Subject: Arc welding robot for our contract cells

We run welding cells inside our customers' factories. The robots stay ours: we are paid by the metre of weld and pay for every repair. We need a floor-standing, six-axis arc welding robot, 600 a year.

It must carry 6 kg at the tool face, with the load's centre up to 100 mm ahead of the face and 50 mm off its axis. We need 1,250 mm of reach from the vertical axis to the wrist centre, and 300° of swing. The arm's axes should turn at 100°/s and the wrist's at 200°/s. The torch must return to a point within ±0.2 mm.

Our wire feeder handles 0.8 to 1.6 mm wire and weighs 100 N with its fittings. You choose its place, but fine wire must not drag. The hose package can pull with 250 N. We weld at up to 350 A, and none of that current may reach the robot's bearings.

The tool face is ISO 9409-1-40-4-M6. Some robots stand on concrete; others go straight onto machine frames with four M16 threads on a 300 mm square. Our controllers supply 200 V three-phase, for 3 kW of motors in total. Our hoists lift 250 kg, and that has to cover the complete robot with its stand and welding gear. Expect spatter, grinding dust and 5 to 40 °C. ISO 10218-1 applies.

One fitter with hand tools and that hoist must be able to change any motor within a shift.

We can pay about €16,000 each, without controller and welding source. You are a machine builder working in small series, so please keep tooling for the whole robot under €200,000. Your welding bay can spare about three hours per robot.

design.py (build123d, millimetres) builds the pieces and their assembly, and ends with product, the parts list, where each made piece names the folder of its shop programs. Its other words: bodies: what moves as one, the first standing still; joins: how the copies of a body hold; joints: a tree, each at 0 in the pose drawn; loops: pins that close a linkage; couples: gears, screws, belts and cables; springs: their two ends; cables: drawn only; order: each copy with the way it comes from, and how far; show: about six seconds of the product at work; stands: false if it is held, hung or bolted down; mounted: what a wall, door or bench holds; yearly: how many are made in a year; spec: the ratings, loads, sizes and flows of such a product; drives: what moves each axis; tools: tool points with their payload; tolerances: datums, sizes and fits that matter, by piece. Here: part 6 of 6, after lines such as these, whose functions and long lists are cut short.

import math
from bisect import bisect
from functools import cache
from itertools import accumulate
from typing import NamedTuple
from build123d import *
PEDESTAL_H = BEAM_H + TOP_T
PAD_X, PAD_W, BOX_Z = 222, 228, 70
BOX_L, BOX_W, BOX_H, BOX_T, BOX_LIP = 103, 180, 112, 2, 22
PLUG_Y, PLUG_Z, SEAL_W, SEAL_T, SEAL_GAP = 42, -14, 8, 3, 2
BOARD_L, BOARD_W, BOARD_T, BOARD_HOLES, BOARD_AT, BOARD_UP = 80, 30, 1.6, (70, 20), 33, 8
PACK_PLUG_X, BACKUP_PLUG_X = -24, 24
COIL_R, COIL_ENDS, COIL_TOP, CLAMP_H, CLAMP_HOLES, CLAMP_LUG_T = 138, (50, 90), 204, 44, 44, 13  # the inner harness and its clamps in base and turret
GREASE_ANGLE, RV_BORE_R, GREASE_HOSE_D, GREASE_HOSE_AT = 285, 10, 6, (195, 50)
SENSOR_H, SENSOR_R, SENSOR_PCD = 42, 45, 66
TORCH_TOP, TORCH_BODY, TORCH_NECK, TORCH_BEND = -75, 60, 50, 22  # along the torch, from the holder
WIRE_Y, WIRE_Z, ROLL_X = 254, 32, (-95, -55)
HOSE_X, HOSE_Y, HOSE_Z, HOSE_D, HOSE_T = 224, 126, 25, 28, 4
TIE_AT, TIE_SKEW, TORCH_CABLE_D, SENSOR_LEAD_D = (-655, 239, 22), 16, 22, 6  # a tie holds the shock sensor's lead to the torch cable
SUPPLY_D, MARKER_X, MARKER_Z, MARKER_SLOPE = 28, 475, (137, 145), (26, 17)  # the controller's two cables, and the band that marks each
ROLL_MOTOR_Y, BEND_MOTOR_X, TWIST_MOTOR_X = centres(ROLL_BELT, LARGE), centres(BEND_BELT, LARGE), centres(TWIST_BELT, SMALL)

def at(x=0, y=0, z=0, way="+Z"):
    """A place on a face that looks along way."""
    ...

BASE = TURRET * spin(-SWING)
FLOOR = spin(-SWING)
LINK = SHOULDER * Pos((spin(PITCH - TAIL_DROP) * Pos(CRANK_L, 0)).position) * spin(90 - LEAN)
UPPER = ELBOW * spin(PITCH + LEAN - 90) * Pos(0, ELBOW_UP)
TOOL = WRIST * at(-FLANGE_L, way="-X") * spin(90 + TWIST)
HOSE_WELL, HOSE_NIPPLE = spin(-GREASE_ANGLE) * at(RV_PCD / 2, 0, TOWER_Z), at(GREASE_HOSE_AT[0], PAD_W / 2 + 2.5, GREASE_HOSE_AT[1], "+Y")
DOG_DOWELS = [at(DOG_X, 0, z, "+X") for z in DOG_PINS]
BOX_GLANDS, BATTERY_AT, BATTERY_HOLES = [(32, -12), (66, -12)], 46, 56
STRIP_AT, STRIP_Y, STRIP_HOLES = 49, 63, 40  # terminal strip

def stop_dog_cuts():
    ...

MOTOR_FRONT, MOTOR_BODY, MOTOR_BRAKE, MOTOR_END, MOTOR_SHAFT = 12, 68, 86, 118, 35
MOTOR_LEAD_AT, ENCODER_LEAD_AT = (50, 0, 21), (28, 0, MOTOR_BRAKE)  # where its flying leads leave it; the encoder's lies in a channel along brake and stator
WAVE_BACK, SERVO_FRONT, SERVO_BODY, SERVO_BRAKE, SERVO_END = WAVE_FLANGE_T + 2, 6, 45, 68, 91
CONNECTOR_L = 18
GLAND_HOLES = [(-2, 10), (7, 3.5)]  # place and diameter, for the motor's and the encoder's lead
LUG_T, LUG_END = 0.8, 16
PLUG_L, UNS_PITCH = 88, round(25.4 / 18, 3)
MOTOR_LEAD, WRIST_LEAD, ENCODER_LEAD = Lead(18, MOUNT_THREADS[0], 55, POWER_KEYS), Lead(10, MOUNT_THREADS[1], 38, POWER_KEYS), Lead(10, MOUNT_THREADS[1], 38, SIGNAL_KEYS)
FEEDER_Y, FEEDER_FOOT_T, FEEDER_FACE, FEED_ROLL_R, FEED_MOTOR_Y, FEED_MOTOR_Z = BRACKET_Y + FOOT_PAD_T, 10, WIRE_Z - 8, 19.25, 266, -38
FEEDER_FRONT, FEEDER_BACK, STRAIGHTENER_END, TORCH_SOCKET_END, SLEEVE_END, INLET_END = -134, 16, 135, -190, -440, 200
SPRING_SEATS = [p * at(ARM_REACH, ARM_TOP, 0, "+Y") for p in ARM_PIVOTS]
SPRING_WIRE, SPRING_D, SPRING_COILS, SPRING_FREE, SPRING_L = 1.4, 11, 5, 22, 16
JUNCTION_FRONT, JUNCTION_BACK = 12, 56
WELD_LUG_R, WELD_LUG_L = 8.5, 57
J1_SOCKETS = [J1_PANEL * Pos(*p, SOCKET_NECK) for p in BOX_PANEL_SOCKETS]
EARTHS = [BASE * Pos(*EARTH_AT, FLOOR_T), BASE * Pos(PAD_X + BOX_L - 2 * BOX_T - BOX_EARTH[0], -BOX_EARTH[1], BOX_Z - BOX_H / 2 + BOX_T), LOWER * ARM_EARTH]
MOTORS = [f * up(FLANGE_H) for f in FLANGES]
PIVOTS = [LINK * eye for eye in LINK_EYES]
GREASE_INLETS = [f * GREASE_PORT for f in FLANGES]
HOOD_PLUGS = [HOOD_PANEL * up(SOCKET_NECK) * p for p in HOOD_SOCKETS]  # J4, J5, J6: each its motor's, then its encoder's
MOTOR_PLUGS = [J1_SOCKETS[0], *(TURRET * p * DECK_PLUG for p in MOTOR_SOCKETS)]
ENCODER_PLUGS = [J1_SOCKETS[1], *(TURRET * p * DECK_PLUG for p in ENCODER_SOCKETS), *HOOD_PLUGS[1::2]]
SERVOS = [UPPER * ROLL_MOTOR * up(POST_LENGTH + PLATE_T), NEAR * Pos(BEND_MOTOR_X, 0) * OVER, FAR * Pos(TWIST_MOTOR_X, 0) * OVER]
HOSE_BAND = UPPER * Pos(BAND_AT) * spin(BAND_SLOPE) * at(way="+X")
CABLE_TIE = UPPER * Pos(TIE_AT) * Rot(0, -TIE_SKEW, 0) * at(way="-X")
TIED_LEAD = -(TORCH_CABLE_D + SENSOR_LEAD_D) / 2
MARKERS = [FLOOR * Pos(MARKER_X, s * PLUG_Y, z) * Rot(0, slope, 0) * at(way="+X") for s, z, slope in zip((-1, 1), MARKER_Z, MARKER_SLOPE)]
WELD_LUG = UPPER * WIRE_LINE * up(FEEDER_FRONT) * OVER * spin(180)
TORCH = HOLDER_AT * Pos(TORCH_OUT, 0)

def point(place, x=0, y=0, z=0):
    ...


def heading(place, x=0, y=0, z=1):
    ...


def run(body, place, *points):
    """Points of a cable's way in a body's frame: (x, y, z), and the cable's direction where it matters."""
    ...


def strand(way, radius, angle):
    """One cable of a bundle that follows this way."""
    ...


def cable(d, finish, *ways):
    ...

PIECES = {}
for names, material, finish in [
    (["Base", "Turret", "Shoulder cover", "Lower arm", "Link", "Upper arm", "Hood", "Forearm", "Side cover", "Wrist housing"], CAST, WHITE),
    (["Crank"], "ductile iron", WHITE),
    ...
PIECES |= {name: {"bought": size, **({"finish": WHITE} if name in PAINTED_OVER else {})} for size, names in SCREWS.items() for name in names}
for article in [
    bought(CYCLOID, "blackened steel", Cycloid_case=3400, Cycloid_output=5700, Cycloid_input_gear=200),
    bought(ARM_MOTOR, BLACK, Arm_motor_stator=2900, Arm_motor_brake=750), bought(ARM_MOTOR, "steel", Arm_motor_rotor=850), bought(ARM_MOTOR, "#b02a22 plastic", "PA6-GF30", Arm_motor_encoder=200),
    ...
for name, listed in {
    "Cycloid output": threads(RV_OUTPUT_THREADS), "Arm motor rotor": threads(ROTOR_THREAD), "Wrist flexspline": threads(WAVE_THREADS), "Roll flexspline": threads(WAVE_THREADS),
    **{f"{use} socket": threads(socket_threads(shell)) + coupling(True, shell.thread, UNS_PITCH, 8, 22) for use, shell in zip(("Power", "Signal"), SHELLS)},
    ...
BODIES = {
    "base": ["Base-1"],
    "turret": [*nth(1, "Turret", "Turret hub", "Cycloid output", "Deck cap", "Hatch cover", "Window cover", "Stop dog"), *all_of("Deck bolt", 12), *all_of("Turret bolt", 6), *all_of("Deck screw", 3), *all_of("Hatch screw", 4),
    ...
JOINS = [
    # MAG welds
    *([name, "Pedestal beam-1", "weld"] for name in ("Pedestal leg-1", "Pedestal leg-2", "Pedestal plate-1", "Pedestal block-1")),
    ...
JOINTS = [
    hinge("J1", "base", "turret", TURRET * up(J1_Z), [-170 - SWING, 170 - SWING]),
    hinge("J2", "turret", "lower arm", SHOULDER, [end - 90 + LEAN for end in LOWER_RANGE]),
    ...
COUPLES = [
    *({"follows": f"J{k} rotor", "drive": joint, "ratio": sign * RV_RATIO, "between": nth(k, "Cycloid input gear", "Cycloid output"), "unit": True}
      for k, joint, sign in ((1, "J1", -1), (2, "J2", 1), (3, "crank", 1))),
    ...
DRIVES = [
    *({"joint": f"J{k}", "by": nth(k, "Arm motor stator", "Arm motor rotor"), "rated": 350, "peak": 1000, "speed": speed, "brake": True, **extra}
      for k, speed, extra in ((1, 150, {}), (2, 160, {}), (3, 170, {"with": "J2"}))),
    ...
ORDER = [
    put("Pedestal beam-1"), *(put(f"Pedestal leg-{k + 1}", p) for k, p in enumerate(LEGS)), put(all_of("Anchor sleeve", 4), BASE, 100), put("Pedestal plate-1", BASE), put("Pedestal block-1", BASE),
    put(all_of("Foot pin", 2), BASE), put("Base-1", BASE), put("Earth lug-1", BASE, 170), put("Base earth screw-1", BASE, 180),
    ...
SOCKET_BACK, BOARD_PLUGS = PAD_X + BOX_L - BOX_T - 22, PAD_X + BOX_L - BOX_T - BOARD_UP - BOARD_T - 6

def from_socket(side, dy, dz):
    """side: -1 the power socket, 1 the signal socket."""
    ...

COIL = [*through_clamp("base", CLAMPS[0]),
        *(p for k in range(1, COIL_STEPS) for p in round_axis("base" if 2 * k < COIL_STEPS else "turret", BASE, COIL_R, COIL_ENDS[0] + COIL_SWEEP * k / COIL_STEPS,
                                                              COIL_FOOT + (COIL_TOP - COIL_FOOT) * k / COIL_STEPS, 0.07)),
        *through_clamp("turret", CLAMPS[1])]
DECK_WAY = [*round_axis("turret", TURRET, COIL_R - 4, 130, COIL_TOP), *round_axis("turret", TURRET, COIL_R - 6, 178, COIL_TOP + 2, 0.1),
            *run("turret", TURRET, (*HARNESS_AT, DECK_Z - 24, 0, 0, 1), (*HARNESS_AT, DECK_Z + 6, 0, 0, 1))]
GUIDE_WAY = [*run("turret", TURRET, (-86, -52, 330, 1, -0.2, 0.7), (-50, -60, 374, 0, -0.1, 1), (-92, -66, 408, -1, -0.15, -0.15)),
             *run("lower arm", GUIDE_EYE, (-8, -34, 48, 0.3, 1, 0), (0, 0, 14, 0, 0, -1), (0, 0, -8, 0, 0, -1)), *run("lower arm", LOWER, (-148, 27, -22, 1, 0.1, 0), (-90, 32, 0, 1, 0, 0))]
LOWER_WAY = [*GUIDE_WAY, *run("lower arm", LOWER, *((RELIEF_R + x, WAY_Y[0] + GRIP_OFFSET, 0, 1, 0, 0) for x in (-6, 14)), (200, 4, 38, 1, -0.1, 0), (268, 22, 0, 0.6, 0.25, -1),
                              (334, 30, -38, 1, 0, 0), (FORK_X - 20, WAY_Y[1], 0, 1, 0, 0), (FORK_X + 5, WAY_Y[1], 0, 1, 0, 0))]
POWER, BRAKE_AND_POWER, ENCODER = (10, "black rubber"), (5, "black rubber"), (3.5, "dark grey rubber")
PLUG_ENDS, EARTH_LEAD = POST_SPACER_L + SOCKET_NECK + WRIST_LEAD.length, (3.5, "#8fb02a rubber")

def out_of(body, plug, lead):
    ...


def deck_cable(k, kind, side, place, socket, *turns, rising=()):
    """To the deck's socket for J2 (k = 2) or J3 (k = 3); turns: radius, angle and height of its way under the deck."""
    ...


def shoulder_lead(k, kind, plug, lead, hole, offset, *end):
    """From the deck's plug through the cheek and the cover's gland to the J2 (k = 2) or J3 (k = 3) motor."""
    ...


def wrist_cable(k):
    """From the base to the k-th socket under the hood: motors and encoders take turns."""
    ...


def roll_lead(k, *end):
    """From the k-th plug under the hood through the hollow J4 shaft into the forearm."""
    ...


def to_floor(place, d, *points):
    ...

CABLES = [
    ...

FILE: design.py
    cable(*POWER, out_of("base", J1_SOCKETS[0], MOTOR_LEAD), run("base", BASE, (118, -6, 40, -1, 0.25, 0), (83, 0, 76, 0, 0, 1), (83.5, 0, 110, 0, 0, 1)), run("base", MOTORS[0], (*MOTOR_LEAD_AT, -1, 0, 0))),
    cable(*ENCODER, out_of("base", J1_SOCKETS[1], ENCODER_LEAD), run("base", BASE, (110, 10, 28, -1, 0.1, 0), (58, 8, 56, 0, -0.2, 1)), run("base", MOTORS[0], (ENCODER_LEAD_AT[0] + 4, 0, MOTOR_BRAKE + 3, -1, 0, 0))),
    deck_cable(2, POWER, -1, (10.6, 120), MOTOR_PLUGS[1], (COIL_R + 16, 130, COIL_TOP - 4), (COIL_R + 14, 178, COIL_TOP - 6), (COIL_R - 14, 214, COIL_TOP + 4, 0.2)),
    deck_cable(3, POWER, -1, (10.6, 240), MOTOR_PLUGS[2], rising=[(-49, 113, COIL_TOP + 10, -0.7, -1, 0.8)]),
    deck_cable(2, ENCODER, 1, (8.8, 60), ENCODER_PLUGS[1], (COIL_R + 14, 130, COIL_TOP + 8), (COIL_R + 14, 180, COIL_TOP + 6), (COIL_R - 8, 210, COIL_TOP + 10, 0.2)),
    deck_cable(3, ENCODER, 1, (8.8, 300), ENCODER_PLUGS[2], (COIL_R - 16, 118, COIL_TOP + 10, 0.2)),
    *(shoulder_lead(k, POWER, MOTOR_PLUGS[k - 1], MOTOR_LEAD, GLAND_HOLES[0], -2, (*MOTOR_LEAD_AT, -1, 0, 0)) for k in (2, 3)),
    *(shoulder_lead(k, ENCODER, ENCODER_PLUGS[k - 1], ENCODER_LEAD, GLAND_HOLES[1], 5, (54, 0, 30, -1, 0, 0), (41, 0, 44, 0, 0, 1), (41, 0, 66, 0, 0, 1), (*ENCODER_LEAD_AT, -0.7, 0, 0.7)) for k in (2, 3)),
    cable(6, "steel", strand(COIL, 9.8, 180)),
    *(wrist_cable(k) for k in range(6)),
    cable(*BRAKE_AND_POWER, out_of("upper arm", HOOD_PLUGS[0], WRIST_LEAD), run("upper arm", UPPER, (257, 28, 38, 0, 1, 0.3), (236, 48, 45, -1, 0.1, 0), (197, ROLL_MOTOR_Y, 47, -1, 0, 0), (178, ROLL_MOTOR_Y, 29, 0, 0, -1))),
    cable(*ENCODER, out_of("upper arm", HOOD_PLUGS[1], ENCODER_LEAD), run("upper arm", UPPER, (262, 22, -24, 0, 1, 0.4)), run("upper arm", SERVOS[0], (-10, -10, SERVO_END, 0, 0, -1))),
    roll_lead(2, (TWIST_MOTOR_X + 20, 37, 4, -1, 0.2, 0), (TWIST_MOTOR_X - 25, 37, 10, -1, -0.15, 0), (BEND_MOTOR_X + 25, 14.5, 18, -1, -0.6, 0)),
    roll_lead(3, (TWIST_MOTOR_X + 20, -36, -4, -1, -0.2, 0), (TWIST_MOTOR_X - 25, -36, -16, -1, 0.15, -0.2), (BEND_MOTOR_X + 20.8, -12, -30, -1, 0.6, 0)),
    roll_lead(4, (TWIST_MOTOR_X + 29, 0, -18, -1, 0, 0)),
    roll_lead(5, (TWIST_MOTOR_X + 24, 0, 30, -1, 0, 0)),
    cable(*EARTH_LEAD, run("base", BASE, (SOCKET_BACK, -PLUG_Y + 12, 46, -1, 0, 0), (255, -26, 19, -1, 0, 0), (222, -27, 27, -1, 0, 0.1), (180, -27, 27, -1, 0, -0.1)), run("base", EARTHS[0], (LUG_END, 0, 2.6, -1, 0, 0))),
    cable(*EARTH_LEAD, run("base", BASE, (SOCKET_BACK, -PLUG_Y + 17, 50, -1, 0, 0)), run("base", EARTHS[1], (LUG_END + 14, 0, 2.6, -1, 0, 0), (LUG_END, 0, 2.6, -1, 0, 0))),
    cable(*EARTH_LEAD, from_socket(-1, 6, 12), strand(COIL + DECK_WAY + GUIDE_WAY, 10, 30), run("lower arm", EARTHS[2], (LUG_END + 14, 0, 2.6, -1, 0, 0), (LUG_END, 0, 2.6, -1, 0, 0))),
    cable(GREASE_HOSE_D, "#d8d2b8 plastic", run("base", GREASE_INLETS[0], (0, 0, CONNECTOR_L, 0, 0, 1), (0, 0, 34, 0, 0, 1)),
          run("base", BASE, (34, 72, 84, 0.5, -0.3, -1), (72, 26, 32, 1, -0.4, -0.3), (112, 20, 25, 1, 0, 0), (162, 24, 30, 1, 0.3, 0.2)),
          run("base", BASE * HOSE_NIPPLE, (0, 0, -40, 0, 0, 1), (0, 0, 0, 0, 0, 1))),
    cable(2, "red rubber", run("base", BASE, (290, 77, 98, 0, -1, 0), (292, 40, 101), (BOARD_PLUGS, -PACK_PLUG_X, BOX_Z + BOARD_AT, 1, 0, 0))),
    cable(3.5, "red rubber", run("base", BASE, (BOARD_PLUGS, -BACKUP_PLUG_X, BOX_Z + BOARD_AT, -1, 0, 0), (272, 6, 86, 0, 0.8, -0.6), (SOCKET_BACK, 33, 62, 1, 0, 0))),
    cable(6, "#4f7894 rubber", run("base", BASE, (254, 5 - STRIP_Y, 62, 0, 1, 0), (205, 8, 52, -1, 0.6, -0.2)), strand(COIL + DECK_WAY + LOWER_WAY, 9, 0),
          run("upper arm", UPPER, (-68, -78, 34, -0.6, 0.7, 1), (-34, -52, 78, 1, 0.25, 0.35), (40, -46, 84), (93, -33, 84), (131, 20, 86), (168, 103, 82), (205, 160, 68), (232, 192, 10), (225, FEED_MOTOR_Y - 35, -22, 0, 1, -0.1))),
    # Outside: the controller's cables, the box's leads, the hose package, the wire conduit
    *(cable(SUPPLY_D, "black rubber", run("base", FLOOR, (PAD_X + BOX_L - BOX_T + PLUG_L, s * PLUG_Y, PEDESTAL_H + BOX_Z + PLUG_Z, 1, 0, 0)), run("base", marker, (0, 0, 0, 0, 0, 1)),
            to_floor(FLOOR, SUPPLY_D, (580 + 20 * s, s * PLUG_Y, 86 + 12 * s), (800 + 25 * s, s * PLUG_Y, 1, 0))) for s, marker in zip((-1, 1), MARKERS)),
    *(cable(12, "#20281c rubber", to_floor(FLOOR, 12, (x, -STRIP_Y - 5, z, 0, -1, 0), (x, -BOX_W / 2 - 8, z, 0, -1, 0), (x + 5, y, 90, 0.2, -0.2, -1), (x + 110, y - 50, 1, -0.5)))
      for (along, across), y in zip(BOX_GLANDS, (-160, -182)) for x, z in [(PAD_X + BOX_L - 2 * BOX_T - along, PEDESTAL_H + BOX_Z + across)]),
    cable(HOSE_D, "#4d6152 rubber", run("upper arm", UPPER, (JUNCTION_BACK, HOSE_Y, HOSE_Z, 1, 0, 0), (HOSE_X + 20, HOSE_Y, HOSE_Z, 1, 0, 0), (350, 119, 22)), run("upper arm", HOSE_BAND, (0, 0, 0, 0, 0, 1)),
          run("upper arm", UPPER, (441, 0, 15), (408, -154, 10), (376, -353, 10)), to_floor(at(), HOSE_D, (560, -10, 1000, 1, 0, -0.3), (800, 40, 600, 0.2, 0.1, -1), (1000, 160, 1, 0.5))),
    cable(12, "#8fa9b4 rubber", run("upper arm", UPPER, (INLET_END, WIRE_Y, WIRE_Z, 1, 0, 0), (305, 226, 32), (347, 139, 30), (335, 32, 20)), to_floor(at(), 12, (110, 300, 420, -0.1, 0.3, -1), (60, 520, 0, 1))),
    cable(TORCH_CABLE_D, "#6d8ca3 rubber", run("upper arm", UPPER, (SLEEVE_END, WIRE_Y, WIRE_Z, -1, 0, 0)), run("upper arm", CABLE_TIE, (0, 0, 0, 0, 0, 1)),
          run("upper arm", UPPER, (-740, 222, -20), (-792, 168, -118, 0, -0.7, -0.7)), run("flange", TORCH, (0, 0, TORCH_TOP, 0, 0, 1))),
    cable(3.5, "black rubber", run("upper arm", UPPER, (JUNCTION_FRONT, 122, 4, -1, 0, 0), (-4, 138, 4, 0, 1, 0), (1, 160, 4, 0, 1, 0), (1, 168, 4, 0, 1, 0), (40, 216, 12, 1, 0.4, 0), (88, 221, 10, 1, 0, 0), (105, 221, 26, 0, 0, 1))),
    cable(7, "#c4d0dc rubber", run("upper arm", UPPER, (92.5, 210.5, 36, -1, 0, 0), (45, 210, 38, -1, 0, 0), (1, 168, 40, 0, -1, 0), (1, 154, 40, 0, -1, 0), (-36, 117, 42, -1, 0, 0),
                                   (-135, 116, 42, -1, 0, 0), (-267, 101, 42), (-347, 84, 42), (-413, 100, 40), (-432, 152, 36), (-392, 194, 32), (-345, WIRE_Y - 22, WIRE_Z, 0.5, 1, 0))),
    cable(SENSOR_LEAD_D, "#c4d0dc rubber", run("upper arm", UPPER, (JUNCTION_FRONT, 118, 18, -1, 0, 0), (-135, 116, 18, -1, 0, 0), (-267, 96, 20), (-400, 88, 22), (-517, 120, 24), (-610, 152, 24), (-632, 194, 28, 0, 1, 0)),
          run("upper arm", CABLE_TIE, (TIED_LEAD, 0, 0, 0, 0, 1)), run("upper arm", UPPER, (-730, 208, -18), (-772, 165, -95, -0.3, -0.7, -0.6)),
          run("flange", TOOL, (82, -36, -20, 0, 0, 1), (SENSOR_R * 0.87, -SENSOR_R / 2, 30, -0.87, 0.5, 0))),
    cable(17, "#20281c rubber", run("upper arm", UPPER, (JUNCTION_BACK, 145, 4, 1, 0, -0.3), (168, 114, -30, 1, 0, 0), (226, 164, -60, 0, 1, -0.6), (168, 214, -90, -1, 0, 0), (20, 226, -90, -1, 0.2, 0),
                                    (-82, WIRE_Y - 2, -92, -1, 0.1, 0)), run("upper arm", WELD_LUG, (0, -WELD_LUG_L - 6, WELD_LUG_R, 0, 1, 0), (0, -WELD_LUG_L, WELD_LUG_R, 0, 1, 0))),

    cable(6, "black rubber", run("upper arm", UPPER, (JUNCTION_BACK, 122, 0, 1, 0, -0.7), (120, 132, -48, 1, 0.2, 0), (172, 146, -50, 1, 0.3, 0), (196, 182, -50, -0.2, 1, 0), (160, FEED_MOTOR_Y - 34, FEED_MOTOR_Z, -0.3, 1, 0))),
    cable(6, "#a8c4bc rubber", run("upper arm", UPPER, (JUNCTION_BACK, 118, 8, 1, 0, 0), (185, 118, -14, 1, 0, 0), (268, 165, -6, 0, 1, 0.3), (205, 212, 36, -1, 0, 0), (117.5, 210.5, 36, -1, 0, 0))),
]

WELD_PATH = [(-15, 56, 76.5, 30, -12, 45, 0, 1.2), (-14.8, 61.4, 72.6, -0.5, 9, 12.1, 0, 0.6), (-6.8, 57.9, 67.4, -0.4, 7.7, 9.9, 720, 0.55), (1.5, 57.8, 67.2, -0.2, 8, 8.2, 1440, 0.55),
             (10, 61.4, 72.7, 0.6, 11, 2.4, 2160, 0.55), (13.3, 41.5, 44.4, 3.7, 6.4, -19.6, 2880, 0.55), (16.4, 23.9, 22.9, 5, 3.4, -26.5, 3600, 0.55), (20.2, 5.7, 4.8, 5.2, 3.5, -27.6, 4320, 0.55),
             (12, -6, 12, -22, 14, -10, 4320, 0.6), (0, 0, 0, 0, 0, 0, 4320, 0.6)]
SHOW = [{"move": dict(zip(("J1", "J2", "J3", "J4", "J5", "J6", "wire feed"), row)), "seconds": row[7], **({"steady": True} if row[6] > before[6] else {})}
        for before, row in zip(WELD_PATH[:1] + WELD_PATH, WELD_PATH)]

# The dog's two dowels both take the stop's blow, so both are round: their holes are reamed to a close position, tight in the turret and easier in the dog
TOLERANCES = {name: {"features": [{"at": point(p, z=-3), "size": fit, "position": 0.02} for p in places]} for name, fit, places in [
    ("Turret", "H7", DOG_DOWELS), ("Stop dog", "H8", [c.place for c in stop_dog_cuts() if c.kind == "reamed"])]}

product = {
    "name": "Arc welding robot, six axes, 6 kg",
    "yearly": 600,
    "pieces": PIECES,
    "bodies": BODIES,
    "joins": JOINS,
    "joints": JOINTS,
    "loops": [{"between": ["link", "upper arm"], "at": point(PIVOTS[1]), "axis": heading(LINK)}],
    "couples": COUPLES,
    "springs": [{"copy": f"Pressure spring-{k}", "from": [f"pressure arm {k}", point(UPPER * p)], "to": ["upper arm", point(UPPER * p, z=SPRING_L)]} for k, p in enumerate(SPRING_SEATS, 1)],
    "drives": DRIVES,
    "tools": [{"on": "Tool flange-1", "at": point(TOOL), "payload_kg": 6}],
    "tolerances": TOLERANCES,
    "cables": CABLES,
    "order": ORDER,
    "show": SHOW,
    # It is anchored inside a fenced cell, whose gate switch guards the crank and the other pinch points.
    "stands": False,
    "mounted": ["Pedestal beam-1", "Pedestal leg-1", "Pedestal leg-2"],
    # The mass is an estimate: 155 kg for the arm, 43 kg for the pedestal and 8 kg for the welding gear.
    "spec": {"grams": 206000, "volts": 200, "watts": 3000, "mates": [["Tool flange-1", "PCD 40"], ["Base-1", "holes 300"]],
             "loads": [{"on": "Tool flange-1", "newtons": 60}, {"on": "Hose holder-1", "newtons": 250}, {"on": "Feeder bracket-1", "newtons": 100}]},
}
